We are a start-up whose first units must reach therapists at partner clinics, so we need ten a year and expect to alter details after the first months of use.

After a stroke, many patients can't move a leg often enough to relearn the movement, and a therapist tires of lifting it. We need a seated lower-limb rehabilitation exoskeleton for the right leg. It must move hip, knee and ankle for a passive user, help a weak one and resist a stronger one. The user must be able to push it back and feel no knock at reversals. It serves at the clinics' own treatment chairs, indoors, and one person wheels it between rooms. Drinks get spilled on it.

If power fails, the leg must stay where it is, and one therapist must be able to free the user without tools.

| Need | Target or limit |
|---|---|
| Limp leg carried (65 kg user) | thigh 9.15 kg, lower leg 2.81 kg, foot 0.8 kg |
| Travel | hip 45° upward; knee 0 to 110°; ankle 25° each way |
| Speed, hip / knee / ankle | 30 / 60 / 30°/s |
| Short-time torque, same order | 130 / 50 / 30 N m |
| User's push, one at a time, without damage or tipping | thigh 500 N, calf 300 N, ball of foot 450 N |
| Hip to knee; knee to ankle | 390 to 450 mm; 400 to 450 mm |
| Chair seat to clear | 450 mm high |
| Base, without leg and leg cables | 750 x 950 mm, 900 mm high |
| Mass | 100 kg |
| Supply | 230 V, 900 W |
| Duty between yearly services | 200,000 leg strokes |
| Standards | IEC 60601-1, IEC 80601-2-78 |

The designer's answer:

**What the leg asks of each joint**

The worst hold is a limp leg, straight and level. At middle lengths the limb asks about 41 N m of the hip, and the machine's own links about 50 more. At the longest setting the total is about 107 N m. The knee sees about 26 N m, and about 29 at the longest lower leg. A push of 450 N on the ball of the foot, 135 mm ahead of the ankle, makes 61 N m there.

**Where the machine stands**

1. *A cart beside the chair carries the leg.* A worn frame would hang some 10 kg of links and drives on a weak user. A chair mount would load chairs that I don't know with the outstretched leg's 107 N m and the user's push. The cart is 540 x 700 mm over its frame, and the links run down the outside of the leg.

2. *The heavy things stand at the back.* Seated, with both links at 460 mm, the ball of the foot is 522 mm ahead of the front feet: 450 N x 0.522 m = 235 N m. The limp leg's weight adds about 23. The cart's weight restores about 250, which is not yet enough. Without the 13.5 kg counterweight that falls by 13.5 x 9.81 x 0.594 = 79 N m, and the cart would tip at about 280 N.

3. *Four levelling feet set the height.* They lift the hip axis from 563 mm by up to 60 mm; the longest links need about 50. Castors take over when the feet are wound up.

**Reduction that the user can push back**

4. *Servo motors pull pulleys by opposed, pretensioned ropes.* A planetary gearbox with 10 arc minutes of play would knock by 1.3 mm at the ankle at each knee reversal. A strain-wave gear has no play, but its friction would hide the user's push from the motor current, which is my torque signal.

5. *The ropes are braided UHMWPE on small drums.* The joint rope is 1.5 mm and doubled, on a groove of 14 mm root: 15.5 / 1.5 = 10 diameters. One rope of equal section would be 2.1 mm thick and need 21 mm. The ratio would fall to about 35 and the torque to 20 N m, less than the knee needs. Disc springs keep the idle rope taut.

6. *Knee and ankle share one drive unit.* Its ratio is 88.5 / 15.5 x 77.9 / 9.4 = 47.3. The ankle needs less, but one unit made twenty times a year beats two kinds made ten times.

7. *The knee's motor rides on the thigh.* In the cart, its ropes would need resetting whenever the thigh's length changes.

8. *The hip has its own three-stage gearbox, in the cart.* The leg's unit gives 28 N m, far too little. Stages of 8.2, 3.3 and 4.0 give 108.7. The counterweight, on a 120 mm arm, takes 15 N m off the motor.

| Joint | Longest hold | Rated | Peak limit | Brake |
|---|---|---|---|---|
| Hip | 107 - 15 = 92 N m | 1.27 x 108.7 x 0.96³ = 122 | 130 | 141 |
| Knee | 29 N m | 0.64 x 47.3 x 0.96² = 28 | 50 | 61 |
| Ankle | foot only | 28 | 30 | 61 |

At full speed the motors turn at only 544 rpm (hip) and 473 rpm (knee), against 3000.

At the longest lower leg the straight knee asks 1 N m more than its motor may give for long. When a hold above 28 N m lasts over ten seconds, the controller therefore closes the knee's brake. The motor takes the load up again before the brake opens; until then the user can't push the knee back.

**Carrying the side load**

9. *Hip:* a 25 mm shaft runs in two 6005 bearings 100 mm apart, in plates of 20 and 15 mm. The cradle's centre is 149 mm outside the outer bearing, so 500 N bends the shaft with 75 N m.

10. *Knee and ankle:* a 20 mm shaft of 42CrMo4 runs in a 6204 and a 6004, 21 mm apart. That keeps the joint thin beside the leg, but loads the bearings hard. Each motor drum also has a 696 bearing at its tip, because at the knee's peak its rope pulls 244 N, too much for the motor's bearings alone.

11. *Stops are solid.* At knee and ankle a buffer touches first, then a bare 8 mm pin lands in its groove. At the hip a buffered pillar passes through a slot in the pulley.

**Fitting the person**

12. *A bar slides in a channel and two M6 screws clamp it.* The thigh sets from 380 to 460 mm and the lower leg from 390 to 460. Telescoping tubes would need a separate seat for the flat drive unit. At full length 46 and 36 mm of bar stay in the channels.

13. *Thigh and calf lie in open, padded cradles.* Only webbing closes over them, so it takes up the girth and one pull frees the limb. Closed shells would need sizes.

**Power, wiring and release**

An isolating transformer, leakage breaker and filter feed three drives. Two stop buttons act on a safety relay, which drops the contactor, the drives' torque and the brakes' supply. A battery feeds the brake board: the therapist selects a joint by knob, holds a shrouded button, and that joint sinks, braked by its own shorted motor. The knob is fixed, as a key might not be at hand. The battery switches itself off a minute after the mains, and only the held button starts it again, so a knob left on doesn't drain it. A 25 mm conduit runs to the knee and a 20 mm one loops on to the ankle.

**Making ten a year**

- Drive frames and link bars: milled 6061; the two link roots: milled 7075. No tooling, so details can change.
- Pulleys, foot hub, shafts and drums: turned, then milled or broached where needed. The drums' rope grooves at knee and ankle are polished.
- Hip plates: laser cut, then bored from one face so that the axes agree.
- Foot plate, cover, floor and back plate: laser-cut 5052, bent where needed.
- Frame: sawn 6063 slot profile, whose twist-in nuts let panels and fittings move.
- Panels: routed 9 mm plywood. The top laps over the slope, with a drip groove for spills.
- Bought: motors, drives, bearings, ropes, clevises, springs, castors, feet and electrics.

**Assembly and service**

1. Bolt base, posts, feet and castors; lower in the floor with transformer and guide rods.
2. Add the counterweight, three of its four idlers, cross rails and wired back plate.
3. Build the hip gearbox on the bench, tension its ropes and lower it on.
4. Fit panels, the last idler and the top, then the thigh root.
5. Slide in the knee unit, then the ankle unit; clamp both.
6. Add cradles and conduits, tension the leg's ropes, set zeros and test the stops.

Ropes are renewed yearly, or after 250,000 strokes if sooner.

**Check against the brief**

| Need | Verdict |
|---|---|
| Limp leg | Met by calculation. At the longest lower leg the knee asks 29 N m against 28 rated, so its brake, good for 61, carries the long holds |
| Travel | Met only with the hip raised 15°, as the seated sole is 11 mm off the floor; the controller lifts first. Clearance at the extreme lengths is to be tested |
| Speed, torque | Speeds, and torque at knee and ankle, met by calculation. Hip: 130 N m upward only; downward it is limited to 30 N m, and to none in the last 10° |
| Pushes | Tipping: missed with the leg straight and level, as with the feet raised the push acts 0.623 + 0.135 m up: 450 x 0.758 = 341 against 250 N m; missed seated too, as the limp leg's weight adds 23 to the push's 235: 258 against 250 N m. Feet and ballast must change for both. Strength to be tested; ankle bearings have an estimated static margin of 1.3. At full length the knee brake slips at about 280 N on the calf or 310 N on the ball of the foot; the hip's shaft and stop then carry about 270 N m. While the brake carries a long hold, only 61 - 29 = 32 N m is left, and it slips at 32 / 0.219 = 146 N on the calf |
| Lengths | Met: 380 to 460 and 390 to 460 mm |
| Seat | Met: the cradle's lowest edge is 463 mm up with the thigh set to 400 mm, and 454 at the longest, against 450; at the longest thigh the feet go up first |
| Base | Met: about 665 x 830 mm with the castors swung outward, 803 high with feet raised |
| Mass | Met: first estimate 76 kg, parts add up to about 87; to be weighed, as stability needs it |
| Wheeling by one person | Four castors for 40 kg each carry the 87 kg; the force to push it, also over doorsills, is to be measured |
| Supply | 230 V met; the motors total 800 W and the 24 V supply 75 W; input to be measured |
| Rope life | To be tested |
| Spills | To be tested round screen and buttons |
| Push-back, reversals | Missed at the knee while its brake carries a long hold, as it doesn't yield then; otherwise to be tested with users |
| Power cut, release | Brakes close unpowered; release needs neither tool nor key, and is to be tested |
| Standards | To be tested, with known gaps |

The known gaps are the open rope stages, the counterweight's rope, which runs outside the right panel, and the cart's nose. There the knee drive leaves more than 25 mm, room for a finger but not a hand, so the hip's downward torque is limited. Each direction has one rope: if it parts, the drives stop, but nothing catches the link.

Still to be done, as the model that follows has none of it; all six points hold up its release:

1. Front feet further forward on arms, and ballast at the back, sized for 341 N m and the outstretched leg's weight, with a margin, within 950 mm and 100 kg.
2. A second rope, strong enough alone, beside each that carries the leg; pulleys and drums get wider.
3. Covers over the rope stages and the counterweight's rope, clear of the balance arm, links and conduits at every length.
4. A pressure-sensitive edge on the nose that stops the hip, to be fitted into the gap, with more travel than the hip needs to stop.
5. The buyer's answer whether 30 N m downward will do at the hip.
6. A knee motor that gives more than 29 N m for long, so that the user can always push back, and a knee brake that holds the calf's push on top: 29 + 300 x 0.219 = 95 N m.

design.py (build123d, millimetres) builds the pieces and their assembly, and ends with product, the parts list, where each made piece names the folder of its shop programs. Its other words: bodies: what moves as one, the first standing still; joins: how the copies of a body hold; joints: a tree, each at 0 in the pose drawn; stops: copies that meet at the end of a range; couples: gears, screws, belts and cables; cables: drawn only; order: each copy with the way it comes from, and how far; show: about six seconds of the product at work; yearly: how many are made in a year; spec: the ratings, loads, sizes and flows of such a product; drives: what moves each axis; tools: tool points with their payload. Part 1 of 5:

FILE: design.py
"""Seated single-leg rehabilitation exoskeleton: hip, knee and ankle, each driven by a servo motor through rope stages, on a profile cart."""

import math
from contextlib import contextmanager
from functools import cache

from build123d import *


# ---- Axes, in the cart's frame: x runs along the joint axes toward the user; the cart's right side is x = 0 and its front y = 0.
STANCE = Rot(0, 0, 90)  # the cart's frame in the room: the leg points along +x
HIP_Y, HIP_Z = 138, 563  # so far forward that the knee motor stays more than 25 from the cart at the shortest thigh
THIGH, THIGH_RANGE = 400, (380, 460)
SHANK, SHANK_RANGE = 420, (390, 460)
THIGH_DROP, SHANK_LEAN = 9, 6  # the seated pose: thigh below level, shank ahead of plumb
HIP_TRAVEL, KNEE_TRAVEL, ANKLE_TRAVEL = 45, 110, 25  # the ankle goes this far each way
HIP_LIFT = 15  # from here up, the foot clears floor and cart in the whole travel of knee and ankle
KNEE_BEND = 90 - THIGH_DROP - SHANK_LEAN

# ---- Standard parts
PITCH = {3: 0.5, 4: 0.7, 5: 0.8, 6: 1, 8: 1.25, 10: 1.5}
CLEAR = {3: 3.4, 4: 4.5, 5: 5.5, 6: 6.6, 8: 9, 10: 11}
TAP_DRILL = {3: 2.5, 4: 3.3, 5: 4.2, 6: 5, 8: 6.8, 10: 8.5}
BEARINGS = {"608": (8, 22, 7), "696": (6, 15, 5), "6000": (10, 26, 8), "6002": (15, 32, 9), "6004": (20, 42, 12), "6005": (25, 47, 12), "6201": (12, 32, 10), "6204": (20, 47, 14)}  # bore, outside, width
RING_CORNERS = {"696": 0.2}  # ISO 15 corner of the bore, which takes the radius at the journal's shoulder
KEYS = {4: (4, 28, 2.5, 1.8), 5: (5, 20, 3, 2.3), 6: (6, 28, 3.5, 2.8), 8: (7, 63, 4, 3.3)}  # DIN 6885 by width: height, length, depth in shaft and in hub
CIRCLIPS = {12: (1, 11.5, 1.1, 1.8), 20: (1.2, 19, 1.3, 2.6)}  # DIN 471 by shaft: thickness, groove, groove's width, ring's width
CLEVISES = {4: (8, 29, 24, 8, 20), 5: (10, 36, 30, 10, 24)}  # DIN 71752 by thread: across, length, from its end to the pin, its thread's length, and how far a screw may enter
DRAW_HEADS = {4: 7.5, 5: 9}  # by thread: the hole that passes a cap screw's head
SLIP, TIGHT, GRIP = 0.02, 0.01, 0.02  # comes off a shaft where a hub slides on; is added to it under a bearing; comes off a hole that holds a pin or a small bearing
LEAD_IN, END_PLAY = 0.5, 0.3  # a stage shaft floats this far between its two bearing seats

# ---- Servo motor, 60 mm frame
MOTOR_W, MOTOR_PCD, MOTOR_FLANGE = 60, 70, 7
MOTOR_SPIGOT, MOTOR_SPIGOT_H, MOTOR_SHAFT, MOTOR_SHAFT_L = 50, 3, 14, 30
MOTOR_REGISTER = MOTOR_SPIGOT + 0.4  # the bearing on the drum's tip centres the motor before its screws are tightened, so that the three bearings of its shaft stand in line
STATOR_L, HIP_STATOR_L, BRAKE_L, CAP_L = 53, 78, 40, 25
RATING_PLATE = (22, 40, 0.3)  # its sunk field on the stator: width, length, depth
ROTOR_D, MOTOR_KEYWAY_Z = 30, 16
MOTOR_TORQUE, HIP_MOTOR_TORQUE, STAGE_EFFICIENCY = 0.64, 1.27, 0.96
MOTOR_HOLES = [(i * MOTOR_PCD / 8 ** 0.5, j * MOTOR_PCD / 8 ** 0.5) for i in (-1, 1) for j in (-1, 1)]

# ---- Drive unit of knee and ankle. Its X runs from the joint up the link, its Z is the cart's x.
LINK_W, HUB_D, HUB_BLEND = 40, 70, 10
STAGE_U, MOTOR_U, FRAME_END, BAR_END = 98, 170, 200, 346
PAD_Z, BARREL_Z, WALL_Z, FLOOR_Z, RIB_Z, NECK_Z, SPLIT_Z = -22, -14, -12, 0, 12, 24, 29
BAR_Z, CHEEK_Z, INNER_Z, ROOT_Z = 23, 34, 44, 53
FRONT_U, WINDOW, RIB_U, WINDOW_R = 39, (55, 186), (140, 145), 4
END_WINDOW = (26, 13, 5.5)  # through the end wall, beside the motor drum: width, height, corner
FRAME_DOWELS = [(48, 0), (193, 0)]
DOWEL, DOWEL_HOLE, DOWEL_PLAY, STOP_PIN_HOLE, PIN_LEAD = 5, 9, 2, 13, 0.3
TAP_DEPTHS = dict(cap=8, frame=12, bar=12.5, joint_shaft=12, foot_hub=10, pillar=17, hip_shaft=20, corner=15, guide=15, clip=7)
HEAD_SINKS = {5: (9.5, 5.5), 6: (11, 7)}  # counterbores: diameter, depth
FRAME_SCREWS = [(u, v) for u, _ in FRAME_DOWELS for v in (-13, 13)]
BAR_RECESS = (222, 336, 28, 2.5)  # from, to, width, depth
BAR_TICKS, TICK = range(220, 311, 10), (4, 1, 0.3)  # the length is read against the root's end; a tick's length, width and depth
CLAMP_U, CUFF_START, CUFF_U, CUFF_V = (324, 338), 198, 208, 11
CUFF_SCREWS, TAIL_SCREW, LINK_EARTH_AT = [(CUFF_U, -CUFF_V), (CUFF_U, CUFF_V)], (179, CUFF_V), (131, 8)
BARREL_DEPTH, BARREL_LIP, DRUM_HOLE, DRUM_TIP_HOLE = 34, 37, 28, 12
KNOT_ROOM = (16, 3)  # round the motor drum's outer anchor: diameter, depth
CAP_T, CAP_D, CAP_BORE, CAP_PCD, CAP_SINK = 4, 68, 41, 57, 9
RING_L, SPACER_L = 5, 8
# Two pins stand opposite each other, each in its own arc groove of the driven hub. The buffer touches first, and is squeezed by a fifth of its wall when the bare pin lands and takes the torque.
STOP_R, STOP_PIN, BUFFER_D, BUFFER_L, BUFFER_SQUEEZE, STOP_SLOT, STOP_DEEP = 27.5, 6, 10, 7.5, 0.4, 11, 8
HARD_PIN, HARD_SLOT, STOP_PIN_L, STOP_PIN_OUT = 8, 8.6, 20, 8
STOP_PINS = {HARD_PIN: (STOP_R, 0), STOP_PIN: (-STOP_R, 0)}
HUB_Z, HUB_BORE, FOOT_HUB_Z = 25, 21, 49
SHAFT_FLANGE, SHAFT_FLANGE_Z, SHAFT_PCD, SHAFT_PILOT, SQUARE_CORNERS = 44, (38, 43), 32, 20, 16
PULLEY_Z, STAGE_PULLEY_Z, STAGE_SHAFT_Z = -42, 9.2, -45
CLIP_PLATE_T, CLIP_PLATE_SCREWS = 6, [(113, -14.5), (121, -14.5)]
CLIPS = {"knee": dict(screw=(117, -47), toward=170, outline=[(108.5, -10), (108.5, -54), (125.5, -54), (125.5, -10)]),  # toward: from the screw to the conduit
         "ankle": dict(screw=(171, -43), toward=-45, outline=[(108.5, -10), (108.5, -29), (130, -51), (179, -51), (179, -35), (137, -35), (125.5, -24), (125.5, -10)])}
FIRST_CONDUIT_D, CONDUIT_D, CONDUIT_AT, TIE_Z = 25, 20, (-47, -29), -10  # the first conduit's place beside the knee motor, and its tie's on the encoder cover
CLIP_W, CLIP_T, CLIP_LINER, CLIP_REACH = 12, 0.8, 1.5, 15.5  # P-clip: band's width and thickness, rubber, from the screw to the conduit

# ---- Rope stages. Pulleys: z = 0 is the open face. Those that turn more than once have one wide lane, on which the ropes walk with the drum's helix.
FINE_ROPE, HIP_FINE_ROPE, ROPE, HIP_ROPE = 0.9, 1, 1.5, 3  # braided, heat-set UHMWPE, which lasts on drums too small for steel wire; all are renewed each year, or after 250,000 strokes if that is sooner
FALLS = {FINE_ROPE: 1, HIP_FINE_ROPE: 1, ROPE: 2, HIP_ROPE: 1}  # a joint rope is doubled round its clevis's pin, and its two falls share the pull side by side
BREAKING_KN = {FINE_ROPE: 1.5, HIP_FINE_ROPE: 1.8, ROPE: 3.5, HIP_ROPE: 13}  # five times what a fall carries at its drive's peak, pretension included, or more
ROPE_SPRINGS = {FINE_ROPE: ("C", 8, 0.2, 0.25, 1, 40), HIP_FINE_ROPE: ("C", 10, 0.25, 0.3, 1, 60), ROPE: ("C", 8, 0.2, 0.25, 3, 125), HIP_ROPE: ("B", 10, 0.4, 0.3, 1, 260)}  # DIN 2093: series, outside, thickness, cone, discs nested in a pack, N when flat
STACK_H = {FINE_ROPE: 3, HIP_FINE_ROPE: 4, ROPE: 6, HIP_ROPE: 4}  # a rope's stack of disc springs, pressed flat
JOINT_PULLEY = dict(d=92, floor=87, rim=78, width=23, web=(19, 23), blend=1, hub=26, ends=(0, 23), bore=12, key=None, grooves=(5.25, 14.25), groove=3.5, holes=None, set_screw=9.75)
STAGE_PULLEY = dict(d=81, floor=77, rim=70, width=24, web=(10, 14), blend=0, hub=22, ends=(-8, 24), bore=12, key=4, grooves=(12,), groove=17, holes=(46, 15, range(0, 360, 72)), set_screw=-4)
HIP_STAGE_PULLEY = dict(d=122, floor=117, rim=106, width=30, web=(12, 18), blend=0, hub=36, ends=(0, 30), bore=20, key=6, grooves=(15,), groove=22, holes=(72, 24, range(0, 360, 72)), set_screw=None)
HIP_PULLEY = dict(d=150, floor=145, rim=132, width=30, web=(22, 30), blend=0, hub=44, ends=(-10, 60), bore=25, key=8, grooves=(8.5, 16.5), groove=4, holes=(90, 26, (-72, 0, 72)), set_screw=None)
# Each rope turns into its pulley's dish round a horn, at one side of a notch in the rim, and ends in a clevis. A screw on a chord goes in through the rim and through a hole in a lug, which keeps it captive.
# It draws the clevis up by 13 mm or more, until the disc springs under its head are just flat: that sets the pretension. While one rope works, the other's springs, which have 2.5 mm of travel or more, keep it taut.
# notch: its angle; cuts: from and to of its depth; levels: of the two ropes; horn: its radius; chord: from the axis; lug: along the chord to the springs' seat
JOINT_PULLEY |= dict(rope=ROPE, notch=135, cuts=[(4, 23)], levels=(14, 5.5), horn=5, chord=18.5, lug=23, screw=(4, 35))  # the rope that holds the foot's push lies next to the bearings
STAGE_PULLEY |= dict(rope=FINE_ROPE, notch=180, cuts=[(0, 6), (18, 24)], levels=(5, 19), horn=5, chord=16.5, lug=21, screw=(4, 30))
HIP_STAGE_PULLEY |= dict(rope=HIP_ROPE, notch=180, cuts=[(0, 8), (22, 30)], levels=(6, 24), horn=8, chord=25, lug=36, screw=(5, 40))
HIP_PULLEY |= dict(rope=HIP_ROPE, notch=250, cuts=[(0, 19)], levels=HIP_PULLEY["grooves"], horn=9, chord=29, lug=49, screw=(5, 40))
THROAT, LUG_R, DRAWN_IN = 6.5, 1.5, 2.5  # between the horns, and across the dish's inside corners; a draw screw stands this many diameters in its clevis
# Drums: between the two anchor holes lie the turns of the joint's whole travel and two dead turns or more of each rope, whose plain tail is threaded through and knotted.
# Each rope is bent to ten of its diameters or more. At knee and ankle it lies in a round, polished helical groove of this root diameter and radius, with a start for each fall; hand: 1 is right, -1 left.
# The motors' drums are left-handed, so that each rope winds onto its pulley's lane away from its horn, and crosses no other turn.
# At the hip the groove is cut like a thread of this pitch and hand, and drawn plain
MOTOR_DRUM = dict(d=9, pitch=1, root=8.5, radius=0.48, starts=FALLS[FINE_ROPE], hand=-1, hub=29.5, length=54, relief=3, stem=8, anchor=1.3, anchors=(51.2,))
HIP_DRUM = dict(d=14, pitch=1.1, hand=-1, hub=29.5, length=56, relief=3, stem=12, anchor=1.5, anchors=(53,))
DRUM_HUB, DRUM_BORE_L, DRUM_GAP, DRUM_SCREWS, ANCHOR_MOUTH = 24, 27, 4, (6, 12), 1.4  # an anchor hole is countersunk to this many diameters
HUB_ANCHOR_R, HUB_KNOT_D, HUB_KNOT_Z = 9.5, 4, 23  # a motor drum's inner rope goes into the hub's face, and is knotted in a hole in the hub's side
TIP_COLLAR, TIP_FLOAT = (8, 1), 0.5  # a 696 bearing is pressed on a motor drum's tip up to this collar: diameter, length; its outer ring slides, and stays so far from its seat's floor
MOTOR_DRUM |= dict(tip=CHEEK_Z + KNOT_ROOM[1] - PAD_Z - DRUM_GAP)
STAGE_DRUM = dict(d=15, pitch=1.75, root=14, radius=0.8, starts=FALLS[ROPE], hand=-1, length=35, grooved=25, relief=5, anchor=3)
HIP_STAGE_DRUM = dict(d=36, pitch=3.5, hand=1, start=18, length=32, anchor=3.5)

# ---- Link roots
CHANNEL_W, CHANNEL_PLAY, CHANNEL_R = 50, 0.1, 5.5
THIGH_ROOT_L, THIGH_ROOT_D, SHANK_ROOT_L = 160, 64, 150  # the shank's root is 10 shorter, and still guides the bar at the longest setting
SLOT_SINK_W, SLOT_SINK = 13, 4
GIB_S, GIB_Z = 125, 39

# ---- Cuffs, straps and foot
CUFF_Z, CUFF_TOP, CUFF_CORNER, CUFF_SINK, CUFF_TAIL = 57, 21, 6, 13.4, (34, 18)  # the thigh cuff's tail is this high at root and tip
PAD_T, STRAP_T, STRAP_U, STRAP_GAP, TAB_W, TAB_EDGE = 6, 2, 216, 6, 45, 2
PAD_HOLE = 8  # a key reaches the thigh cuff's screws through its pad
CUFF_BLOCK = (14, 36, 2)
# Thigh and calf lie in open, padded cradles, and only webbing closes over them: it takes up the girth, and one pull frees the limb. The thigh's cradle clears a seat 457 high.
THIGH_CUFF = dict(r=40, t=8, shell=88, floor=100, flare=45, lip=36, turn_r=20, width=90)
THIGH_STRAP = dict(crown=65, crown_r=100, shoulder=40, near_r=8, far_r=30, closure=16, tab=32, tab_end=18)  # drawn at its shortest: its tab lets it out for a thigh 180 deep
PULL_TAB = dict(sewn=8, turn=12, end=18)  # it lies on the thigh strap's tab
CALF_CUFF = dict(r=48, t=6, shell=68, lip=28, far_r=42, top_r=36, width=50, tab=35)
SOLE_T, SOLE_R, SOLE_DROP, FOOT_PCD = 6, 9, 72, 56
UPRIGHT_D, UPRIGHT_TOE, UPRIGHT_RISE, RELIEF_R = 70, -75, 8, 5  # the upright runs forward to take the push of the ball of the foot
TREAD_T = 2
SOLE_HEEL, SOLE_TOE, SOLE_OUT, SOLE_IN, SOLE_BALL = 65, -195, 28, 160, UPRIGHT_TOE - 2 * RELIEF_R
INSTEP_X, INSTEP_Y, INSTEP_W, INSTEP_R, INSTEP_RISE, INSTEP_FOOT = 94, -135, 60, 32, 30, 17
INSTEP_TAB_W, INSTEP_TAB_ENDS, INSTEP_TAB_TURNS = 50, (10, 3), (60, 35)  # over the inner and the outer shoulder
STRAP_LOOP, STRAP_EYE = (10, 56, 1.6), (2, -290)  # the tab's outer end is turned round a wire loop and stitched down: its width, length and wire; the eye's radius and angle
INSTEP_SCREWS = [(INSTEP_X + i * 58, INSTEP_Y + j * 17) for i in (-1, 1) for j in (-1, 1)]

# ---- Hip gearbox, as (y, z) on its plates
PLATE_T, PILLAR_L, PILLAR_D, PILLAR_SPIGOT, PILLAR_SPIGOT_L = 15, 88, 16, 12, 5
POST_RELIEF = (80, 10, 6, 7.5)  # for the hip pulley, in the back of the right leaning post: length, depth, how far past the post's middle, corner
OUTER_T, OUTER_SINK, OUTER_SKIN = 20, 4, 3  # the outer plate is smooth, with sunk screws, and leaves no finger's room under link bar and balance arm
HIP, HIP_SECOND, HIP_FIRST, HIP_MOTOR = (HIP_Y, HIP_Z), (266, 545), (356, 545), (438, 545)
HIP_DRUM |= dict(tip=PLATE_T + PILLAR_L - DRUM_GAP)  # its stem reaches across to the outer plate
HIP_STOP_R, HIP_STOP_AT, HIP_BUFFER_D, HIP_STOP_SLOT, HIP_STOP_WALL = 50, 70, 24, 25, 5
HIP_FLANGE, HIP_FLANGE_X, HIP_PCD, HIP_PILOT_L = 60, (16, 26), 46, 14
HIP_DOWEL, HIP_DOWEL_L, HIP_DOWEL_AT = 6, 24, (HIP_PCD / 2, 0)
HIP_PULLEY_X, HIP_STAGE_L, HIP_STAGE_SEAT = -77, 106, 54
HIP_PLATE_FOOT, HIP_PLATE_EDGE, INNER_PLATE = 463, 14, (102, 466, 475, 630)
HIP_LOBE = [(145, HIP_PLATE_FOOT), (165, 429), (220, 429), (255, HIP_PLATE_FOOT)]  # under the balance arm's sweep
HIP_POCKETS = [(185, 577, 392, 642), (136, 473, 392, 513), (428, 473, 541, 531), (452, 473, 541, 642), (428, 559, 541, 642), (549, 473, 662, 642), (180, 521, 240, 569), (292, 521, 330, 569), (382, 521, 420, 569), (50, 473, 100, 552), (70, 560, 100, 612),
               (172, 654, 288, 686), (322, 654, 438, 686), (472, 654, 588, 686), (622, 654, 690, 686), (668, 506, 690, 594), (100, 622, 177, 646), (172, 437, 218, 465)]  # from and to
HIP_WINDOWS = [(188, 578, 390, 616), (140, 480, 390, 514), (178, 526, 238, 566), (294, 526, 328, 566)]  # in the inner plate

# ---- Counterweight
ROPE_X, ARM_L, ARM_CRANK, ARM_T = 28.5, 120, 30, 8
IDLER_D, IDLER_W, IDLER_ROPE_D, IDLER_SPACER = 66, 13, 60, 25
KEEPER_T, KEEPER_W, KEEPER_GAP, KEEPER_HEEL = 2, 16, 1, 11  # a finger over each idler's rim keeps the rope in its groove
FRONT_IDLER, TOP_IDLER_Z = (-7.5, 142), 425
WEIGHT_X, WEIGHT_Y, WEIGHT_Z, WEIGHT_PLATE, WEIGHT_PLATES = -240, 616.5, 230, (240, 120, 20), 3
TIE_ROD_L, ROPE_TAKE_UP, TIE_ROD_HOLE = 110, 10, 12  # its two nuts move the tie rod this far each way, to suit the rope's length; its end dips through the floor
GUIDE_D, GUIDE_SPAN, GUIDE_L, WEIGHT_DROP = 12, 190, 250, 2  # the weight drops this many mm for each degree of the hip
BRACKET_T, BRACKET_R, BRACKET_TOP, BRACKET_TAB, BRACKET_LIP, BRACKET_SCREWS_Z = 10, 12, 455, 36, 16, (413, 440)
BRACKET_WINDOWS = [(-338, 417, -235, 443), (-185, 417, -92, 443)]  # from and to
CORNER_PLATE, CORNER_LUG = (90, 125, 190), (35, 212)  # width, foot, top; width, top
CORNER_SLOT, CORNER_HOLES = 14, [(-53, 150), (-53, 174)]  # the two outer screws stand at the ends of slots

# ---- Cart
CART_W, CART_D, CART_TOP = 540, 700, 695  # this deep, with transformer and counterweight at the back, it stands against the push of the foot at the longest links
P, SLOT_W, LIP, SLOT_IN, SLOT_SIDE, SLOT_DEEP, CORE = 45, 10, 4.5, 20.4, 10.5, 14.7, 6.8  # 45-series profile with 10 mm slots
BASE_Z, NOSE_Z, FRONT_RAIL_Z, SLOPE = 72, 540, 467, 27
POST_Z = BASE_Z + P
PANEL_T, PANEL_GAP, PANEL_SCREW = 9, 0.5, 15
FRONT_SCREWS_Z, SIDE_SCREWS_Z, RIGHT_SCREWS_Z, SLOPE_SCREWS = (142, 359, 451), (170, 490), (170, 330), (45, 145)
TOP_SCREWS_Y, FLOOR_SCREWS_Y, FLOOR_VENTS_Y = (150, 380, 610), (110, 370, 630), (130, 330)
TOP_LAP, DRIP_GROOVE, SLOPE_GAP, SEAL = 14, (3, 4, 2), 2, (9, 6)  # the top laps over the slope panel; its drip groove's edge distance, width and depth; the seal between the two
TRIM_T, TRIM_DOWN, TRIM_UP, TRIM_SCREW = 2, 27, 28, 16
COVER_X, COVER_Z, COVER_W, COVER_H, COVER_DEEP, COVER_T, COVER_EDGE = -270, 258, 180, 172, 21.5, 1.5, 15
HATCH = (130, 110)
CASTOR_PLATE_T, CASTOR_SINK, CASTOR_AT, FOOT_AT = 10, 18, (12, -16), (-50, P / 2)  # the castor swivels clear of the foot at any height
FOOT_H, FOOT_D, FOOT_PAD, NUT_H = 23, 40, 2, 8.4
FOOT_STUD = 125  # it rises into the post; screwed down, the four feet lift the hip axis by up to 60 mm, to the user's seat and shank
CASTOR_D, CASTOR_W, CASTOR_WHEEL_W, CASTOR_H, CASTOR_TRAIL = 50, 48, 16.5, 61, 19
ANGLE_L, ANGLE_W, ANGLE_T, ANGLE_HOLE = 42, 26, 5, 27
SHEET_T = 4  # floor, back plate and gusset
BACK_PLATE = (434, 150, 505)  # width, foot, top
GLAND_AT, WIRE_HOLE_AT, GROMMET = (-400, 410), (-375, 270), 32
DRIVES_X, DRIVES_Z, DRIVE_HOLES, FILTER_AT, FILTER_HOLES = (-320, -265, -210), 390, 150, (-135, 380), 84
DIN_Z, DIN_X, DIN_L, DIN_HOLES = 205, -272.5, 385, 300
BOARD_AT, BOARD, BOARD_R, BOARD_HOLES, STANDOFF_D, STANDOFF_L, EARTH_AT = (-270, 268), (100, 70, 1.6), 3, (90, 60), 4.2, 10, (-430, 310)
FLOOR_EARTH_AT, FRAME_EARTH_Z, CONTACT_WASHER = (-460, 390), 300, (5.1, 16, 1.2)  # the toothed washer bridges the slot and bites both its lips
BOARD_PLUGS = {"24 V in": (-43, 16), "Commands": (15, -27), "Hip brake": (-4, 25), "Knee brake": (14, 25), "Ankle brake": (32, 25), "Release": (-38, -18), "Safety": (-21.5, 26)}  # first pins on the board
TRANSFORMER_AT, INLET_AT, SCREEN_AT, SCREEN_HOLE = (-445, 555), (-400, 260), (-345, 340), (240, 170)
BEZEL, BEZEL_T = 20, 9
STOPS_AT, RESET_AT, RELEASE_AT, SELECTOR_AT = ((-150, 135), (-440, 150)), (-370, 150), (-150, 235), (-150, 305)
BUTTONS_AT, BUTTON_HOLE, BUTTON_POCKET, BUTTON_SKIN, STOP_TRAVEL = [*STOPS_AT, RESET_AT, RELEASE_AT, SELECTOR_AT], 22.3, 56, 5, 5

LOW, HIGH = (Align.CENTER, Align.CENTER, Align.MIN), (Align.CENTER, Align.CENTER, Align.MAX)


def polar(r, angle, centre=(0, 0)):
    return centre[0] + r * math.cos(math.radians(angle)), centre[1] + r * math.sin(math.radians(angle))


def circle_of(d, count, start=0):
    return [polar(d / 2, start + k * 360 / count) for k in range(count)]


def corners(w, h, centre=(0, 0)):
    return [(centre[0] + i * w / 2, centre[1] + j * h / 2) for i in (-1, 1) for j in (-1, 1)]


def at(origin, z=(0, 0, 1), x=None):
    """A place, by its origin and the ways that its Z and X point."""
    return Plane(origin=origin, x_dir=x, z_dir=z).location


def on_face(z, points, way=1):
    """Places on the face at z, looking out of it: up, or down for way = -1."""
    return [at((*p, z), (0, 0, way), (1, 0, 0)) for p in points]


def radial(r, angle, z):
    """A place on a round face, looking outward."""
    return at((*polar(r, angle), z), (*polar(1, angle), 0), (0, 0, 1))


KNEE = polar(-THIGH, THIGH_DROP, HIP)
ANKLE = polar(-SHANK, 90 - SHANK_LEAN, KNEE)
PILLARS = [polar(HIP_STOP_R, THIGH_DROP + HIP_STOP_AT - HIP_TRAVEL / 2, HIP), (410, 483), (118, 478), (410, 607)]  # the first is the hip's stop; the first two locate the plates
TAN_SLOPE, COS_SLOPE = math.tan(math.radians(SLOPE)), math.cos(math.radians(SLOPE))
SLOPE_L = (CART_TOP - NOSE_Z) / COS_SLOPE
SLOPE_FOOT = (P / 2 / COS_SLOPE, NOSE_Z)  # where the leaning post's axis stands on the front post
TOP_RAIL_Z = CART_TOP - P / 2
TOP_RAIL_Y = P / COS_SLOPE + (TOP_RAIL_Z - NOSE_Z) * TAN_SLOPE
CORES_X = (-P / 2, -1.5 * P, 1.5 * P - CART_W, P / 2 - CART_W)
NOSE_SCREWS = [((P / 2, z), 90) for z in (474, 522)] + [(polar(s, 90 - SLOPE, SLOPE_FOOT), 90 - SLOPE) for s in (35, 125)]  # (y, z) and the way of the slot
GUSSET_SCREWS = NOSE_SCREWS + [((y, TOP_RAIL_Z), 0) for y in (155, 205)]
HIP_PLATE_SCREWS = NOSE_SCREWS + [((y, TOP_RAIL_Z), 0) for y in (155, 305, 455, 605)] + [((CART_D - P / 2, z), 90) for z in (490, 610)]
BACK_PLATE_SCREWS = [((x, z), 90) for x in CORES_X[1:3] for z in (180, 440)] + [((x, FRONT_RAIL_Z + P / 2), 0) for x in (-130, 130 - CART_W)]
FLOOR_SCREWS = [(x, y) for x in CORES_X[::3] for y in FLOOR_SCREWS_Y]
TOP_SCREWS = [(x, y) for x in CORES_X[::3] for y in TOP_SCREWS_Y]
CORNER_SCREWS = [(CORES_X[1], 142), (CORES_X[1], 174), (CORES_X[0], 184)]
GUIDES = [(WEIGHT_X + i * GUIDE_SPAN / 2, WEIGHT_Y) for i in (-1, 1)]
TOP_IDLERS_X = (ROPE_X - IDLER_ROPE_D / 2, WEIGHT_X + IDLER_ROPE_D / 2)
LOW_IDLER = (WEIGHT_Y - IDLER_ROPE_D / 2, BASE_Z + P / 2)
BRACKET_Z = POST_Z + SHEET_T + GUIDE_L
SCREEN_SCREWS = corners(SCREEN_HOLE[0] + BEZEL, SCREEN_HOLE[1] + BEZEL)
COVER_SCREWS = corners(COVER_W - 2 * COVER_EDGE, COVER_H - 2 * COVER_EDGE)
BAY_X = (2 * P - CART_W + PANEL_GAP, -2 * P - PANEL_GAP)  # panels between the wide posts
BAY_SCREWS_X = (2 * P - CART_W + PANEL_SCREW, -2 * P - PANEL_SCREW)
SIDE_SCREWS_Y = (P + PANEL_SCREW, CART_D - P - PANEL_SCREW)
BACK_PLATE_TAPS = [(x, DRIVES_Z + j * DRIVE_HOLES / 2) for x in DRIVES_X for j in (-1, 1)] + [(FILTER_AT[0], FILTER_AT[1] + j * FILTER_HOLES / 2) for j in (-1, 1)] + [(DIN_X + i * DIN_HOLES / 2, DIN_Z) for i in (-1, 1)]


# ======== Features and sketches that several pieces share

def revolved(*points):
    """A turned body about Z, from its half section as (radius, z)."""
    with BuildPart() as body:
        with BuildSketch(Plane.XZ):
            Polygon(*points, align=None)
        revolve(axis=Axis.Z)
    return body.part


def stepped(*steps, lead=LEAD_IN):
    """The outside of a shaft as (radius, z), from steps of (diameter, from, to), with both ends chamfered."""
    points = [(d / 2, z) for d, z0, z1 in steps for z in (z0, z1)]
    (r0, z0), (r1, z1) = points[0], points[-1]
    return [(r0 - lead, z0), (r0, z0 + lead), *points[1:-1], (r1, z1 - lead), (r1 - lead, z1)]


def solid_shaft(outside):
    return revolved((0, outside[0][1]), *outside, (0, outside[-1][1]))


def bore(d, depth, lead=0):
    """What a hole takes out, down from z = 0, with a lead-in at its mouth."""
    mouth = [(d / 2 + lead, 0), (d / 2, -lead)] if lead else [(d / 2, 0)]
    return revolved((0, 0), *mouth, (d / 2, -depth), (0, -depth))


def tight_seat(name):
    """Diameter and depth of an N7 seat."""
    return BEARINGS[name][1] - GRIP, BEARINGS[name][2]


def sliding_seat(name, play=0):
    """Diameter and depth of an H7 seat, for a bearing whose inner ring is pressed."""
    return BEARINGS[name][1], BEARINGS[name][2] + play


def tapped(d, depth):
    """What a blind tapped hole takes out: the thread, and the core hole two pitches deeper."""
    core, end = TAP_DRILL[d] / 2, -depth - 2 * PITCH[d]
    return revolved((0, 0), (d / 2, 0), (d / 2, -depth), (core, -depth), (core, end), (0, end - core * math.tan(math.radians(20))))


def keyseat(width):
    """What a shaft's keyway takes out, down from the shaft's skin."""
    _, length, depth, _ = KEYS[width]
    return Pos(0, 0, -depth) * plate(oblong(length, width), depth)


def keyway(d, width):
    """A hub's keyway, toward +X."""
    return box_between(0, -width / 2, d / 2 + KEYS[width][3], width / 2)


def stop_slot(r, width, buffer, start, end):
    """The arc in which a buffer meets the ends at these two angles."""
    short = math.degrees((width - buffer) / 2 / r)
    with BuildSketch() as sketch:
        with BuildLine(mode=Mode.PRIVATE):
            middle = CenterArc((0, 0), r, start + short, end - start - 2 * short)
        SlotArc(middle, width)
    return sketch.sketch


def box_between(x0, y0, x1, y1, r=0):
    with BuildSketch() as sketch:
        with Locations(((x0 + x1) / 2, (y0 + y1) / 2)):
            RectangleRounded(x1 - x0, y1 - y0, r) if r else Rectangle(x1 - x0, y1 - y0)
    return sketch.sketch


def rectangle(w, h, r=0):
    return box_between(-w / 2, -h / 2, w / 2, h / 2, r)


def disc(d):
    with BuildSketch() as sketch:
        Circle(d / 2)
    return sketch.sketch


def hexagon(across):
    with BuildSketch() as sketch:
        RegularPolygon(across / 2, 6, major_radius=False)
    return sketch.sketch


def oblong(length, width):
    with BuildSketch() as sketch:
        SlotOverall(length, width)
    return sketch.sketch


def dowel_slot(d, centre):
    """Holds a dowel across, and leaves it free along X."""
    with BuildSketch() as sketch:
        with Locations(centre):
            SlotOverall(d + DOWEL_PLAY, d + SLIP)
    return sketch.sketch


def rounded(points, r):
    with BuildSketch() as sketch:
        Polygon(*points, align=None)
        fillet(sketch.vertices(), r)
    return sketch.sketch


def plate(outline, thickness, holes=(), cutouts=()):
    """A flat piece: its outline, round holes as (diameter, points), and other cut-outs."""
    with BuildPart() as part:
        with BuildSketch():
            add(outline)
            for d, points in holes:
                with Locations(*points):
                    Circle(d / 2, mode=Mode.SUBTRACT)
            for cutout in cutouts:
                add(cutout, mode=Mode.SUBTRACT)
        extrude(amount=thickness, dir=(0, 0, 1))
    return part.part


def sleeve(d_in, d_out, length):
    return plate(disc(d_out), length, [(d_in, [(0, 0)])])


def band(path, thickness, width):
    """A bent strip. It starts at the origin along X, and is Y wide. path: flats as lengths, bends as (inner radius, angle), positive toward +Z."""
    under, over, here, heading = [], [], (0, 0), 0
    for step in path:
        if isinstance(step, tuple):
            r, angle = step
            side = math.copysign(90, angle)
            radii = (r + thickness, r) if angle > 0 else (r, r + thickness)
            centre = polar(radii[0], heading + side, here)
            for edges, radius in zip((under, over), radii):
                edges.append([polar(radius, heading - side + angle * f, centre) for f in (0, 0.5, 1)])
            heading += angle
        else:
            under.append([here, polar(step, heading, here)])
            over.append([polar(thickness, heading + 90, p) for p in under[-1]])
        here = under[-1][-1]
    with BuildPart() as strip:
        with BuildSketch(Plane.XZ):
            with BuildLine():
                for points in [*under, *over, [under[0][0], over[0][0]], [under[-1][-1], over[-1][-1]]]:
                    ThreePointArc(*points) if len(points) == 3 else Line(*points)
            make_face()
        extrude(amount=width, dir=(0, 1, 0))
    return strip.part


def along_band(path, thickness):
    """The place on a band's outer face at which this path ends; all its bends are toward +Z."""
    place = Location()
    for step in path:
        place *= Pos(0, 0, step[0] + thickness) * Rot(0, -step[1], 0) * Pos(0, 0, -step[0] - thickness) if isinstance(step, tuple) else Pos(step, 0)
    return place


# ======== Knee and ankle drive unit

def window(u0, u1, floor, way=1):
    """An open slot across the link with round floor corners, as a sketch on the XZ plane."""
    return box_between(u0, min(floor, floor + way * 60), u1, max(floor, floor + way * 60), WINDOW_R)


def end_window():
    """The window in the end wall, as (z, across)."""
    width, height, corner = END_WINDOW
    return box_between(FLOOR_Z, -width / 2, FLOOR_Z + height, width / 2, corner)


def make_drive_frame():
    pad = box_between(MOTOR_U - MOTOR_W / 2, -MOTOR_W / 2, FRAME_END, MOTOR_W / 2, 4)
    with BuildPart() as frame:
        with BuildSketch(Plane.XY.offset(WALL_Z)) as plan:
            Circle(HUB_D / 2)
            Rectangle(FRAME_END, LINK_W, align=(Align.MIN, Align.CENTER))
            fillet([v for v in plan.vertices() if 0 < v.X < HUB_D / 2], HUB_BLEND)
        extrude(amount=NECK_Z - WALL_Z)
        with BuildSketch(Plane.XY.offset(NECK_Z)):  # the cross walls that the link bar seats on
            add(box_between(FRONT_U, -LINK_W / 2, FRAME_END, LINK_W / 2))
        extrude(amount=SPLIT_Z - NECK_Z)
        with BuildSketch(Plane.XY.offset(BARREL_Z)):
            Circle(HUB_D / 2)
        extrude(amount=WALL_Z - BARREL_Z)
        with BuildSketch(Plane.XY.offset(PAD_Z)):
            add(pad)
        extrude(amount=WALL_Z - PAD_Z)
        with BuildSketch(Plane.XZ):  # rooms of the stage pulley and the motor drum, with a rib between
            add(window(WINDOW[0], RIB_U[0], FLOOR_Z))
            add(window(RIB_U[1], WINDOW[1], FLOOR_Z))
            add(window(*WINDOW, RIB_Z))
        extrude(amount=LINK_W, both=True, mode=Mode.SUBTRACT)
        with BuildSketch(Plane((FRAME_END, 0, 0), (0, 0, 1), (1, 0, 0))):
            add(end_window())
        extrude(amount=WINDOW[1] - WINDOW_R - FRAME_END, mode=Mode.SUBTRACT)
        with Locations(*on_face(BARREL_Z, [(0, 0)], -1)):  # the cap holds a 6204 bearing against its shoulder; behind it a 6004 floats
            add(bore(*sliding_seat("6204"), LEAD_IN), mode=Mode.SUBTRACT)
            add(bore(BEARINGS["6004"][1], BARREL_DEPTH + END_PLAY), mode=Mode.SUBTRACT)
            Hole(BARREL_LIP / 2)
        with Locations(*on_face(BARREL_Z + BEARINGS["6204"][2], [(0, 0)], -1)):
            add(bore(BEARINGS["6004"][1], 2 * LEAD_IN, PIN_LEAD), mode=Mode.SUBTRACT)
        with Locations(*on_face(BARREL_Z, circle_of(CAP_PCD, 3, 60), -1)):
            add(tapped(4, TAP_DEPTHS["cap"]), mode=Mode.SUBTRACT)
        with Locations(*on_face(FLOOR_Z, [(STAGE_U, 0)])):  # seat of a 6201 bearing
            add(bore(*sliding_seat("6201"), LEAD_IN), mode=Mode.SUBTRACT)
            Hole(BEARINGS["6201"][1] / 2 - 2)
        with Locations(*on_face(PAD_Z, [(MOTOR_U, 0)], -1)):  # the motor's spigot and bolt circle
            add(bore(MOTOR_REGISTER, MOTOR_SPIGOT_H + 0.5, LEAD_IN), mode=Mode.SUBTRACT)
            Hole(DRUM_HOLE / 2)
            with Locations(*MOTOR_HOLES):
                Hole(5 / 2)
        with Locations(*on_face(WALL_Z, CLIP_PLATE_SCREWS, -1)):
            add(tapped(4, TAP_DEPTHS["clip"]), mode=Mode.SUBTRACT)
        with Locations(LINK_EARTH_AT):
            Hole(5 / 2)
        with Locations(*on_face(SPLIT_Z, FRAME_SCREWS)):
            add(tapped(5, TAP_DEPTHS["frame"]), mode=Mode.SUBTRACT)
        with Locations(*on_face(SPLIT_Z, FRAME_DOWELS)):
            add(bore(DOWEL - GRIP, DOWEL_HOLE, PIN_LEAD), mode=Mode.SUBTRACT)
        for d, centre in STOP_PINS.items():
            with Locations(*on_face(NECK_Z, [centre])):
                add(bore(d - GRIP, STOP_PIN_HOLE, PIN_LEAD), mode=Mode.SUBTRACT)
    return frame.part


def bar_ticks():
    with BuildSketch() as ticks:
        with Locations(*[(u, (LINK_W + BAR_RECESS[2]) / 4) for u in BAR_TICKS]):
            SlotOverall(*TICK[:2], rotation=90)
    return ticks.sketch


def make_link_bar():
    start, end, width, depth = BAR_RECESS
    with BuildPart() as bar:
        with BuildSketch(Plane.XY.offset(BAR_Z)) as plan:
            add(box_between(FRONT_U, -LINK_W / 2, BAR_END, LINK_W / 2))
            fillet(plan.vertices().group_by(Axis.X)[-1], CHANNEL_R + 1)
        extrude(amount=INNER_Z - BAR_Z)
        fillet(bar.edges().filter_by(Axis.Y).group_by(Axis.X)[0].sort_by(Axis.Z)[-1], WINDOW_R)
        with BuildSketch(Plane.XZ):  # here the bar is the drive unit's inner cheek
            add(box_between(0, 0, FRAME_END + 0.2, SPLIT_Z))
            add(window(*WINDOW, CHEEK_Z, -1))
        extrude(amount=LINK_W, both=True, mode=Mode.SUBTRACT)
        with BuildSketch(Plane.XY.offset(BAR_Z)):
            add(box_between(start, -width / 2, end, width / 2, 6))
        extrude(amount=depth, mode=Mode.SUBTRACT)
        with BuildSketch(Plane.XY.offset(BAR_Z)):
            add(bar_ticks())
        extrude(amount=TICK[2], mode=Mode.SUBTRACT)
        with Locations(*on_face(CHEEK_Z, [(MOTOR_U, 0)], -1)):  # the motor rope's knot turns in here
            CounterBoreHole(DRUM_TIP_HOLE / 2, KNOT_ROOM[0] / 2, KNOT_ROOM[1])
        with Locations(*on_face(CHEEK_Z + KNOT_ROOM[1], [(MOTOR_U, 0)], -1)):  # seat of the 696 bearing on the motor drum's tip
            add(bore(*sliding_seat("696", TIP_FLOAT), PIN_LEAD), mode=Mode.SUBTRACT)
        with Locations(*on_face(CHEEK_Z, [(STAGE_U, 0)], -1)):  # seat of a 6000 bearing
            add(bore(*sliding_seat("6000", END_PLAY), LEAD_IN), mode=Mode.SUBTRACT)
            Hole(BEARINGS["6000"][1] / 2 - 2)
        with Locations(*on_face(SPLIT_Z, FRAME_DOWELS[:1], -1)):
            add(bore(DOWEL + SLIP, INNER_Z - SPLIT_Z, PIN_LEAD), mode=Mode.SUBTRACT)
        with BuildSketch(Plane.XY.offset(SPLIT_Z)):
            add(dowel_slot(DOWEL, FRAME_DOWELS[1]))
        extrude(amount=DOWEL_HOLE, mode=Mode.SUBTRACT)
        with Locations(*on_face(INNER_Z, FRAME_SCREWS)):
            CounterBoreHole(CLEAR[5] / 2, HEAD_SINKS[5][0] / 2, HEAD_SINKS[5][1])
        with Locations(*on_face(INNER_Z, [(u, 0) for u in CLAMP_U] + CUFF_SCREWS)):
            add(tapped(6, TAP_DEPTHS["bar"]), mode=Mode.SUBTRACT)
        with Locations(TAIL_SCREW):
            Hole(6 / 2)
    return bar.part


def make_bearing_cap():
    with BuildPart() as cap:
        add(revolved((CAP_BORE / 2, 0), (CAP_D / 2, 0), (CAP_D / 2, CAP_T - LEAD_IN), (CAP_D / 2 - LEAD_IN, CAP_T), (CAP_BORE / 2, CAP_T)))
        with Locations(*on_face(CAP_T, circle_of(CAP_PCD, 3, 60))):
            CounterSinkHole(CLEAR[4] / 2, CAP_SINK / 2, counter_sink_angle=90)
    return cap.part


def clip_plate(joint):
    """Carries the P-clip at one end of the second conduit."""
    return plate(rounded(CLIPS[joint]["outline"], 4), CLIP_PLATE_T, [(CLEAR[4], CLIP_PLATE_SCREWS), (CLEAR[5], [CLIPS[joint]["screw"]])])


def make_knee_clip_plate():
    return clip_plate("knee")


def make_ankle_clip_plate():
    return clip_plate("ankle")


SLEEVES = {"spacer_ring": (20.1, 26, RING_L), "hip_sleeve": (25.1, 31, -HIP_PULLEY_X - HIP_PULLEY["ends"][1])}  # bore, outside, length
SPACER_BORE, SPACER_END, _ = SLEEVES["spacer_ring"]
INNER_SPACER = stepped((SPACER_END, 0, 1.5), (BEARINGS["6004"][1] - 0.6, 1.5, SPACER_L - 1.5), (SPACER_END, SPACER_L - 1.5, SPACER_L), lead=0.3)  # its belly centres it in the barrel until the shaft comes


def make_spacer_ring():
    return sleeve(*SLEEVES["spacer_ring"])


def make_inner_spacer():
    with BuildPart() as spacer:
        add(solid_shaft(INNER_SPACER))
        with Locations(*on_face(SPACER_L, [(0, 0)]), *on_face(0, [(0, 0)], -1)):
            add(bore(SPACER_BORE, SPACER_L - 1, LEAD_IN), mode=Mode.SUBTRACT)
    return spacer.part


SQUARE_Z = (PULLEY_Z + 0.5, BARREL_Z - RING_L + 0.5)
JOURNAL = BEARINGS["6204"][0] + TIGHT
JOINT_SHAFT = stepped((SQUARE_CORNERS, *SQUARE_Z), (JOURNAL, SQUARE_Z[1], HUB_Z + 0.5), (HUB_BORE - SLIP, HUB_Z + 0.5, SHAFT_FLANGE_Z[0]), (SHAFT_FLANGE, *SHAFT_FLANGE_Z), (SHAFT_PILOT, SHAFT_FLANGE_Z[1], ROOT_Z - 0.5), lead=1)
JOINT_SHAFT[3:4] = [(JOURNAL / 2 - LEAD_IN, SQUARE_Z[1]), (JOURNAL / 2, SQUARE_Z[1] + 2 * LEAD_IN)]  # the journal's lead-in
SHAFT_SCREWS = circle_of(SHAFT_PCD, 6)
SHAFT_SQUARE = JOINT_PULLEY["bore"] - 0.05  # a set screw takes up its play in the pulley


def joint_square():
    return rectangle(SHAFT_SQUARE, SHAFT_SQUARE)

def make_joint_shaft():
    """A square takes the torque from the pulley, and a bolted flange gives it to the hub."""
    with BuildPart() as shaft:
        add(solid_shaft(JOINT_SHAFT))
        with BuildSketch(Plane.XY.offset(SQUARE_Z[0])):
            Circle(SQUARE_CORNERS)
            add(joint_square(), mode=Mode.SUBTRACT)
        extrude(amount=SQUARE_Z[1] - SQUARE_Z[0], mode=Mode.SUBTRACT)
        with Locations(*SHAFT_SCREWS):
            Hole(CLEAR[5] / 2)
        with Locations(*on_face(SQUARE_Z[0], [(0, 0)], -1)):
            add(tapped(5, TAP_DEPTHS["joint_shaft"]), mode=Mode.SUBTRACT)
    return shaft.part


def root_of_groove(drum):
    """The diameter at which a drum's helical groove runs out."""
    return drum["root"] - 0.1 if "root" in drum else drum["d"] - 1.4 * drum["pitch"]


STAGE_CLIP_Z, STAGE_JOURNAL_Z, STAGE_KEY_Z = FLOOR_Z - STAGE_SHAFT_Z, CHEEK_Z - STAGE_SHAFT_Z, 61.5
STAGE_SHAFT = stepped((STAGE_DRUM["d"], 0, STAGE_DRUM["length"]), (BEARINGS["6201"][0] + TIGHT, STAGE_DRUM["length"], STAGE_CLIP_Z + 0.5), (STAGE_PULLEY["bore"] - SLIP, STAGE_CLIP_Z + 0.5, STAGE_JOURNAL_Z), (BEARINGS["6000"][0] + TIGHT, STAGE_JOURNAL_Z, STAGE_JOURNAL_Z + BEARINGS["6000"][2]))
STAGE_GROOVES = [(root_of_groove(STAGE_DRUM), STAGE_DRUM["grooved"], STAGE_DRUM["relief"]), (CIRCLIPS[12][1], STAGE_CLIP_Z, CIRCLIPS[12][2])]  # diameter, from, width
STAGE_ANCHORS = (3, STAGE_DRUM["grooved"] + STAGE_DRUM["relief"] / 2)


def anchor_mouth(drum, grooves, z):
    """Where a rope leaves its cross hole: on the drum, or on the floor of a groove."""
    return radial(min([drum["d"], *[d for d, start, width in grooves if start < z < start + width]]) / 2, 90, z)


def side_by_side(count, spacing):
    return [(k - (count - 1) / 2) * spacing for k in range(count)]


def grooved(blank, drum, anchor, start, end):
    """A turned blank with its round helical groove, which passes the mouth of the anchor hole at this z."""
    lead, middle, starts = drum["starts"] * drum["pitch"], drum["root"] / 2 + drum["radius"], side_by_side(drum["starts"], drum["pitch"])
    with BuildPart() as turn:
        with BuildLine() as path:
            Helix(lead, lead, middle, lefthand=drum["hand"] < 0)
        with BuildSketch(Plane.XZ):
            with Locations((middle, 0)):
                Circle(drum["radius"])
        sweep(path=path.wire(), is_frenet=True)
    with BuildPart() as part:
        add(blank)
        for k in range(math.floor((start - anchor) / lead), round((end - anchor) / lead)):
            with Locations(*[Location((0, 0, anchor + k * lead + z), (0, 0, 90)) for z in starts]):
                add(turn.part, mode=Mode.SUBTRACT)
    return part.part


def rope_shaft(blank, grooves, drum, anchors, key=None):
    """A shaft with a rope drum: its ring grooves, the cross holes in which ropes are anchored, and a keyway as (width, radius, z)."""
    with BuildPart() as shaft:
        add(blank)
        for d, z, width in grooves:
            with Locations((0, 0, z)):
                add(sleeve(d, 2 * drum["d"], width), mode=Mode.SUBTRACT)
        with Locations(*[anchor_mouth(drum, grooves, z) for z in anchors]):
            add(bore(drum["anchor"], drum["d"] + 1, (ANCHOR_MOUTH - 1) * drum["anchor"] / 2), mode=Mode.SUBTRACT)
        if key:
            with Locations(radial(key[1], 0, key[2])):
                add(keyseat(key[0]), mode=Mode.SUBTRACT)
    return shaft.part


def make_stage_shaft():
    blank = grooved(solid_shaft(STAGE_SHAFT), STAGE_DRUM, STAGE_ANCHORS[0], -STAGE_DRUM["pitch"], STAGE_ANCHORS[1])
    return rope_shaft(blank, STAGE_GROOVES, STAGE_DRUM, STAGE_ANCHORS, (4, STAGE_PULLEY["bore"] / 2, STAGE_KEY_Z))


def drum_outside(drum):
    """A motor drum's hub, drum, stem, collar and k5 journal, as (radius, z)."""
    (journal, _, width), (collar, collar_l), tip = BEARINGS["696"], TIP_COLLAR, drum["tip"]
    body = stepped((DRUM_HUB, 0, drum["hub"]), (drum["d"], drum["hub"], drum["length"]))
    body[3:4] = [((root_of_groove(drum) + drum["relief"]) / 2, drum["hub"]), (drum["d"] / 2, neck_z(drum))]  # the neck's radius is cut from this corner
    stem = [(drum["stem"] / 2, drum["length"]), (drum["stem"] / 2, tip - collar_l), (collar / 2, tip - collar_l)]
    return list(dict.fromkeys(body + stem + stepped((collar, tip - collar_l, tip), (journal + TIGHT / 2, tip, tip + width), lead=PIN_LEAD)[2:]))


def neck_z(drum):
    return drum["hub"] + drum["relief"] / 2


def drum_blank(drum):
    """The groove runs out in a neck of one full radius, which blends into the hub's face."""
    with BuildPart() as blank:
        add(solid_shaft(drum_outside(drum)))
        with Locations((0, 0, neck_z(drum))):
            Torus((root_of_groove(drum) + drum["relief"]) / 2, drum["relief"] / 2, mode=Mode.SUBTRACT)
    return blank.part


def hub_anchor(drum):
    """The mouths of the inner rope's hole and of its knot's."""
    return Pos(-HUB_ANCHOR_R, 0, drum["hub"]), radial(DRUM_HUB / 2, 180, HUB_KNOT_Z)


def motor_drum(blank, drum):
    rope_mouth, knot_mouth = hub_anchor(drum)
    with BuildPart() as part:
        add(rope_shaft(blank, [], drum, drum["anchors"]))
        with Locations(*on_face(0, [(0, 0)], -1)):
            add(bore(MOTOR_SHAFT, DRUM_BORE_L, LEAD_IN), mode=Mode.SUBTRACT)
        with Locations(*[radial(DRUM_HUB / 2, 0, z) for z in DRUM_SCREWS]):  # two set screws stand in the motor's keyway
            Hole(4 / 2, DRUM_HUB / 2)
        with Locations(knot_mouth):
            Hole(HUB_KNOT_D / 2, DRUM_HUB / 2)
        with Locations(rope_mouth):
            add(bore(drum["anchor"], drum["hub"] - HUB_KNOT_Z, (ANCHOR_MOUTH - 1) * drum["anchor"] / 2), mode=Mode.SUBTRACT)
    return part.part


def make_motor_drum():
    return motor_drum(grooved(drum_blank(MOTOR_DRUM), MOTOR_DRUM, *MOTOR_DRUM["anchors"], neck_z(MOTOR_DRUM) + MOTOR_DRUM["radius"], MOTOR_DRUM["length"]), MOTOR_DRUM)


def pulley_outside(p):
    """A pulley's turned outline as (radius, z), without its grooves."""
    (z0, z1), r, hub, width = p["ends"], p["d"] / 2, p["hub"] / 2, p["width"]
    front = [(hub - LEAD_IN, z0), (hub, z0 + LEAD_IN), (hub, 0)] if z0 < 0 else []
    back = [(hub, width), (hub, z1 - LEAD_IN), (hub - LEAD_IN, z1)] if z1 > width else []
    return [*front, (r - LEAD_IN, 0), (r, LEAD_IN), (r, width - LEAD_IN), (r - LEAD_IN, width), *back]


def horn_angle(p):
    """From the middle of the notch to the centre of a horn."""
    return math.degrees(math.asin((p["horn"] + THROAT / 2) / (p["floor"] / 2 - p["horn"])))


def horn_at(p):
    """The centre of a horn, in its chord's axes."""
    inward = p["horn"] + p["rope"] / 2
    return -math.sqrt((p["floor"] / 2 - p["horn"]) ** 2 - (p["chord"] - inward) ** 2), inward


def chord(p, k):
    """The axes of tensioner 0 or 1: X runs along its screw from horn to lug, and Y points to the pulley's axis."""
    side, (x, y) = (1, -1)[k], horn_at(p)
    way = p["notch"] + side * (math.degrees(math.atan2(p["chord"] - y, x)) - horn_angle(p))
    return at((*polar(p["chord"], way - side * 90), p["levels"][k]), (0, 0, side), (*polar(1, way), 0))


def on_chord(p, k, x, y):
    return tuple((chord(p, k) * Pos(x, y)).position)[:2]


def screw_tip(p):
    """Of a draw screw, along its chord."""
    return p["lug"] + STACK_H[p["rope"]] - p["screw"][1]


def lug_span(p):
    return screw_tip(p) + CLEVISES[p["screw"][0]][4], p["lug"]


def clevis_at(p):
    return screw_tip(p) + DRAWN_IN * p["screw"][0]


def dishes(p):
    """Each dish: its face, its floor, and the tensioners that lie in it."""
    near, far = p["web"]
    return [(0, near, (0, 1))] if far == p["width"] else [(0, near, (0,)), (p["width"], far, (1,))]


def dish(p, tensioners, solid=()):
    """A dish's outline, round the hub, the lugs and what else stays solid."""
    (x0, x1), inner = lug_span(p), p["screw"][0] + LUG_R
    lugs = [rounded([on_chord(p, k, *corner) for corner in ((x0, inner), (x0, -p["rim"] / 2), (x1, -p["rim"] / 2), (x1, inner))[::(1, -1)[k]]], LUG_R) for k in tensioners]
    with BuildSketch() as outline:
        Circle(p["rim"] / 2)
        for island in (*lugs, *solid):
            add(island, mode=Mode.SUBTRACT)
        fillet([v for v in outline.vertices() if math.hypot(v.X, v.Y) > p["rim"] / 2 - 0.01 and abs(v.Y) > 0.01], THROAT / 2)
        Circle(p["hub"] / 2, mode=Mode.SUBTRACT)
    return outline.sketch


def draw_holes(p, k):
    """A draw screw's holes through rim and lug, each as mouth, diameter and depth."""
    x, d = round(math.sqrt(p["d"] ** 2 / 4 - (p["chord"] - 5) ** 2)) + 1, p["screw"][0]
    mouth = chord(p, k) * at((x, 0, 0), (1, 0, 0))
    return [(mouth, DRAW_HEADS[d], x - p["lug"] - 3), (mouth, CLEAR[d], x - lug_span(p)[0] + 3)]


def notch(p):
    """The gap between the two horns, each of which runs out of the groove's floor without an edge."""
    r, angle, tool = p["floor"] / 2 - 0.02, horn_angle(p), THROAT / 2
    horn, relief = polar(r - p["horn"], angle), polar(r + tool, angle)
    half = [[polar(p["horn"], a, horn) for a in (-90, (angle - 90) / 2, angle)], [polar(tool, angle + a, relief) for a in (180, 90, 0)]]
    flipped = [[(x, -y) for x, y in arc] for arc in half]
    with BuildSketch() as gap:
        with BuildLine():
            for arc in (*half, *flipped, [half[0][0], (horn[0] - tool, 0), flipped[0][0]]):
                ThreePointArc(*[polar(math.hypot(x, y), p["notch"] + math.degrees(math.atan2(y, x))) for x, y in arc])
            Line(*[polar(r + 2 * tool, p["notch"] + side * angle) for side in (-1, 1)])
        make_face()
    return gap.sketch


def lightening_holes(p):
    pcd, d, angles = p["holes"]
    return d, [polar(pcd / 2, p["notch"] + a) for a in angles]


def pulley(p, *solid):
    z0, z1 = p["ends"]
    with BuildPart() as wheel:
        add(solid_shaft(pulley_outside(p)))
        for z in p["grooves"]:
            with Locations((0, 0, z - p["groove"] / 2)):
                add(sleeve(p["floor"], p["d"] + 2, p["groove"]), mode=Mode.SUBTRACT)
        for face, floor, tensioners in dishes(p):
            with BuildPart(mode=Mode.SUBTRACT) as hollow:
                with BuildSketch(Plane.XY.offset(face)):
                    add(dish(p, tensioners, solid))
                extrude(amount=floor - face, dir=(0, 0, 1))
                if p["blend"]:
                    fillet(hollow.edges().group_by(Axis.Z)[-1], p["blend"])
        for mouth, d, depth in draw_holes(p, 0) + draw_holes(p, 1):
            with Locations(mouth):
                add(bore(d, depth), mode=Mode.SUBTRACT)
        for start, end in p["cuts"]:
            with BuildSketch(Plane.XY.offset(start)):
                add(notch(p))
            extrude(amount=end - start, dir=(0, 0, 1), mode=Mode.SUBTRACT)
        with Locations(*on_face(z1, [(0, 0)]), *on_face(z0, [(0, 0)], -1)):
            add(bore(p["bore"], z1 - z0 - 1, LEAD_IN), mode=Mode.SUBTRACT)
        with BuildSketch(Plane.XY.offset(z0)):
            add(keyway(p["bore"], p["key"]) if p["key"] else rectangle(p["bore"], p["bore"]))
            if p["holes"]:
                d, points = lightening_holes(p)
                with Locations(*points):
                    Circle(d / 2)
        extrude(amount=z1 - z0, mode=Mode.SUBTRACT)
        if p["set_screw"]:
            with Locations(radial(p["hub"] / 2, 0, p["set_screw"])):
                add(bore(4, p["hub"] / 2), mode=Mode.SUBTRACT)
            if p["set_screw"] > 0:  # tap and key reach it through the rim
                with Locations(radial(p["d"] / 2, 0, p["set_screw"])):
                    add(bore(CLEAR[4], (p["d"] - p["rim"]) / 2 + 1), mode=Mode.SUBTRACT)
    return wheel.part


def make_joint_pulley():
    return pulley(JOINT_PULLEY)


def make_stage_pulley():
    return pulley(STAGE_PULLEY)


# ======== Link roots and foot

def clamp_slot(lengths):
    """From and to of the slot in which the two clamp screws run, as X on a root."""
    return CLAMP_U[0] - lengths[1] - 3, CLAMP_U[1] - lengths[0] + 3


def channel(length, lengths):
    return box_between(-length - 12, -(LINK_W + CHANNEL_PLAY) / 2, BAR_END - lengths[0] + 1, (LINK_W + CHANNEL_PLAY) / 2, CHANNEL_R)


def stop_grooves(start, end):
    """The arcs of the bare pin and, opposite, of the buffer."""
    return [stop_slot(STOP_R, HARD_SLOT, HARD_PIN, start, end), stop_slot(STOP_R, STOP_SLOT, BUFFER_D - 2 * BUFFER_SQUEEZE, start + 180, end + 180)]


def knee_stop_grooves():
    return stop_grooves(-KNEE_TRAVEL, 0)


def ankle_stop_grooves():
    return stop_grooves(-ANKLE_TRAVEL, ANKLE_TRAVEL)


def root(length, hub_d, lengths):
    """A hub with a channel toward -X, in which the link bar slides and is clamped."""
    x0, x1 = clamp_slot(lengths)
    with BuildPart() as part:
        with BuildSketch(Plane.XY.offset(CHEEK_Z)) as plan:
            Circle(hub_d / 2)
            Rectangle(length, CHANNEL_W, align=(Align.MAX, Align.CENTER))
            fillet([v for v in plan.vertices() if -hub_d / 2 < v.X < 0], HUB_BLEND)
        extrude(amount=ROOT_Z - CHEEK_Z)
        with BuildSketch(Plane.XY.offset(CHEEK_Z)):
            add(channel(length, lengths))
        extrude(amount=INNER_Z - CHEEK_Z, mode=Mode.SUBTRACT)
        with BuildSketch(Plane.XY.offset(ROOT_Z)):
            with Locations(((x0 + x1) / 2, 0)):
                SlotOverall(x1 - x0, CLEAR[6])
        extrude(amount=INNER_Z - ROOT_Z, mode=Mode.SUBTRACT)
        with BuildSketch(Plane.XY.offset(ROOT_Z)):  # the screw heads lie sunk on the user's side
            with Locations(((x0 + x1) / 2, 0)):
                SlotOverall(x1 - x0 + SLOT_SINK_W - CLEAR[6], SLOT_SINK_W)
        extrude(amount=-SLOT_SINK, mode=Mode.SUBTRACT)
    return part.part


def hub_bore(top):
    """What the joint shaft takes out of a hub: its seat, the recess for its flange, and the flange's threads."""
    floor = SHAFT_FLANGE_Z[0]
    with BuildPart() as hole:
        with Locations(*on_face(top, [(0, 0)])):
            add(bore(SHAFT_FLANGE + 1, top - floor))
        with Locations(*on_face(floor, [(0, 0)])):
            add(bore(HUB_BORE, floor - HUB_Z, LEAD_IN))
        with Locations(*on_face(floor, SHAFT_SCREWS)):
            add(bore(5, floor - HUB_Z))
    return hole.part


def make_shank_root():
    with BuildPart() as part:
        add(root(SHANK_ROOT_L, HUB_D, SHANK_RANGE))
        with BuildSketch(Plane.XY.offset(HUB_Z)):
            Circle(HUB_D / 2)
        extrude(amount=CHEEK_Z - HUB_Z)
        with BuildSketch(Plane.XY.offset(HUB_Z)):  # the thigh's pins run here, and stop the knee at straight
            add(knee_stop_grooves())
        extrude(amount=STOP_DEEP, mode=Mode.SUBTRACT)
        add(hub_bore(ROOT_Z), mode=Mode.SUBTRACT)
        with Locations(at((-GIB_S, 0, GIB_Z), (0, 1, 0))):  # two screws take up the bar's side play
            Hole(4 / 2)
    return part.part


def make_thigh_root():
    with BuildPart() as part:
        add(root(THIGH_ROOT_L, THIGH_ROOT_D, THIGH_RANGE))
        with Locations(*on_face(CHEEK_Z, [(0, 0)], -1)):  # on the hip shaft's pilot
            add(bore(BEARINGS["6005"][0], ROOT_Z - CHEEK_Z, LEAD_IN), mode=Mode.SUBTRACT)
        with Locations(*on_face(ROOT_Z, circle_of(HIP_PCD, 6, 30))):
            CounterBoreHole(CLEAR[6] / 2, HEAD_SINKS[6][0] / 2, HEAD_SINKS[6][1])
        with BuildSketch(Plane.XY.offset(CHEEK_Z)):
            add(dowel_slot(HIP_DOWEL, HIP_DOWEL_AT))
        extrude(amount=DOWEL_HOLE, mode=Mode.SUBTRACT)
    return part.part
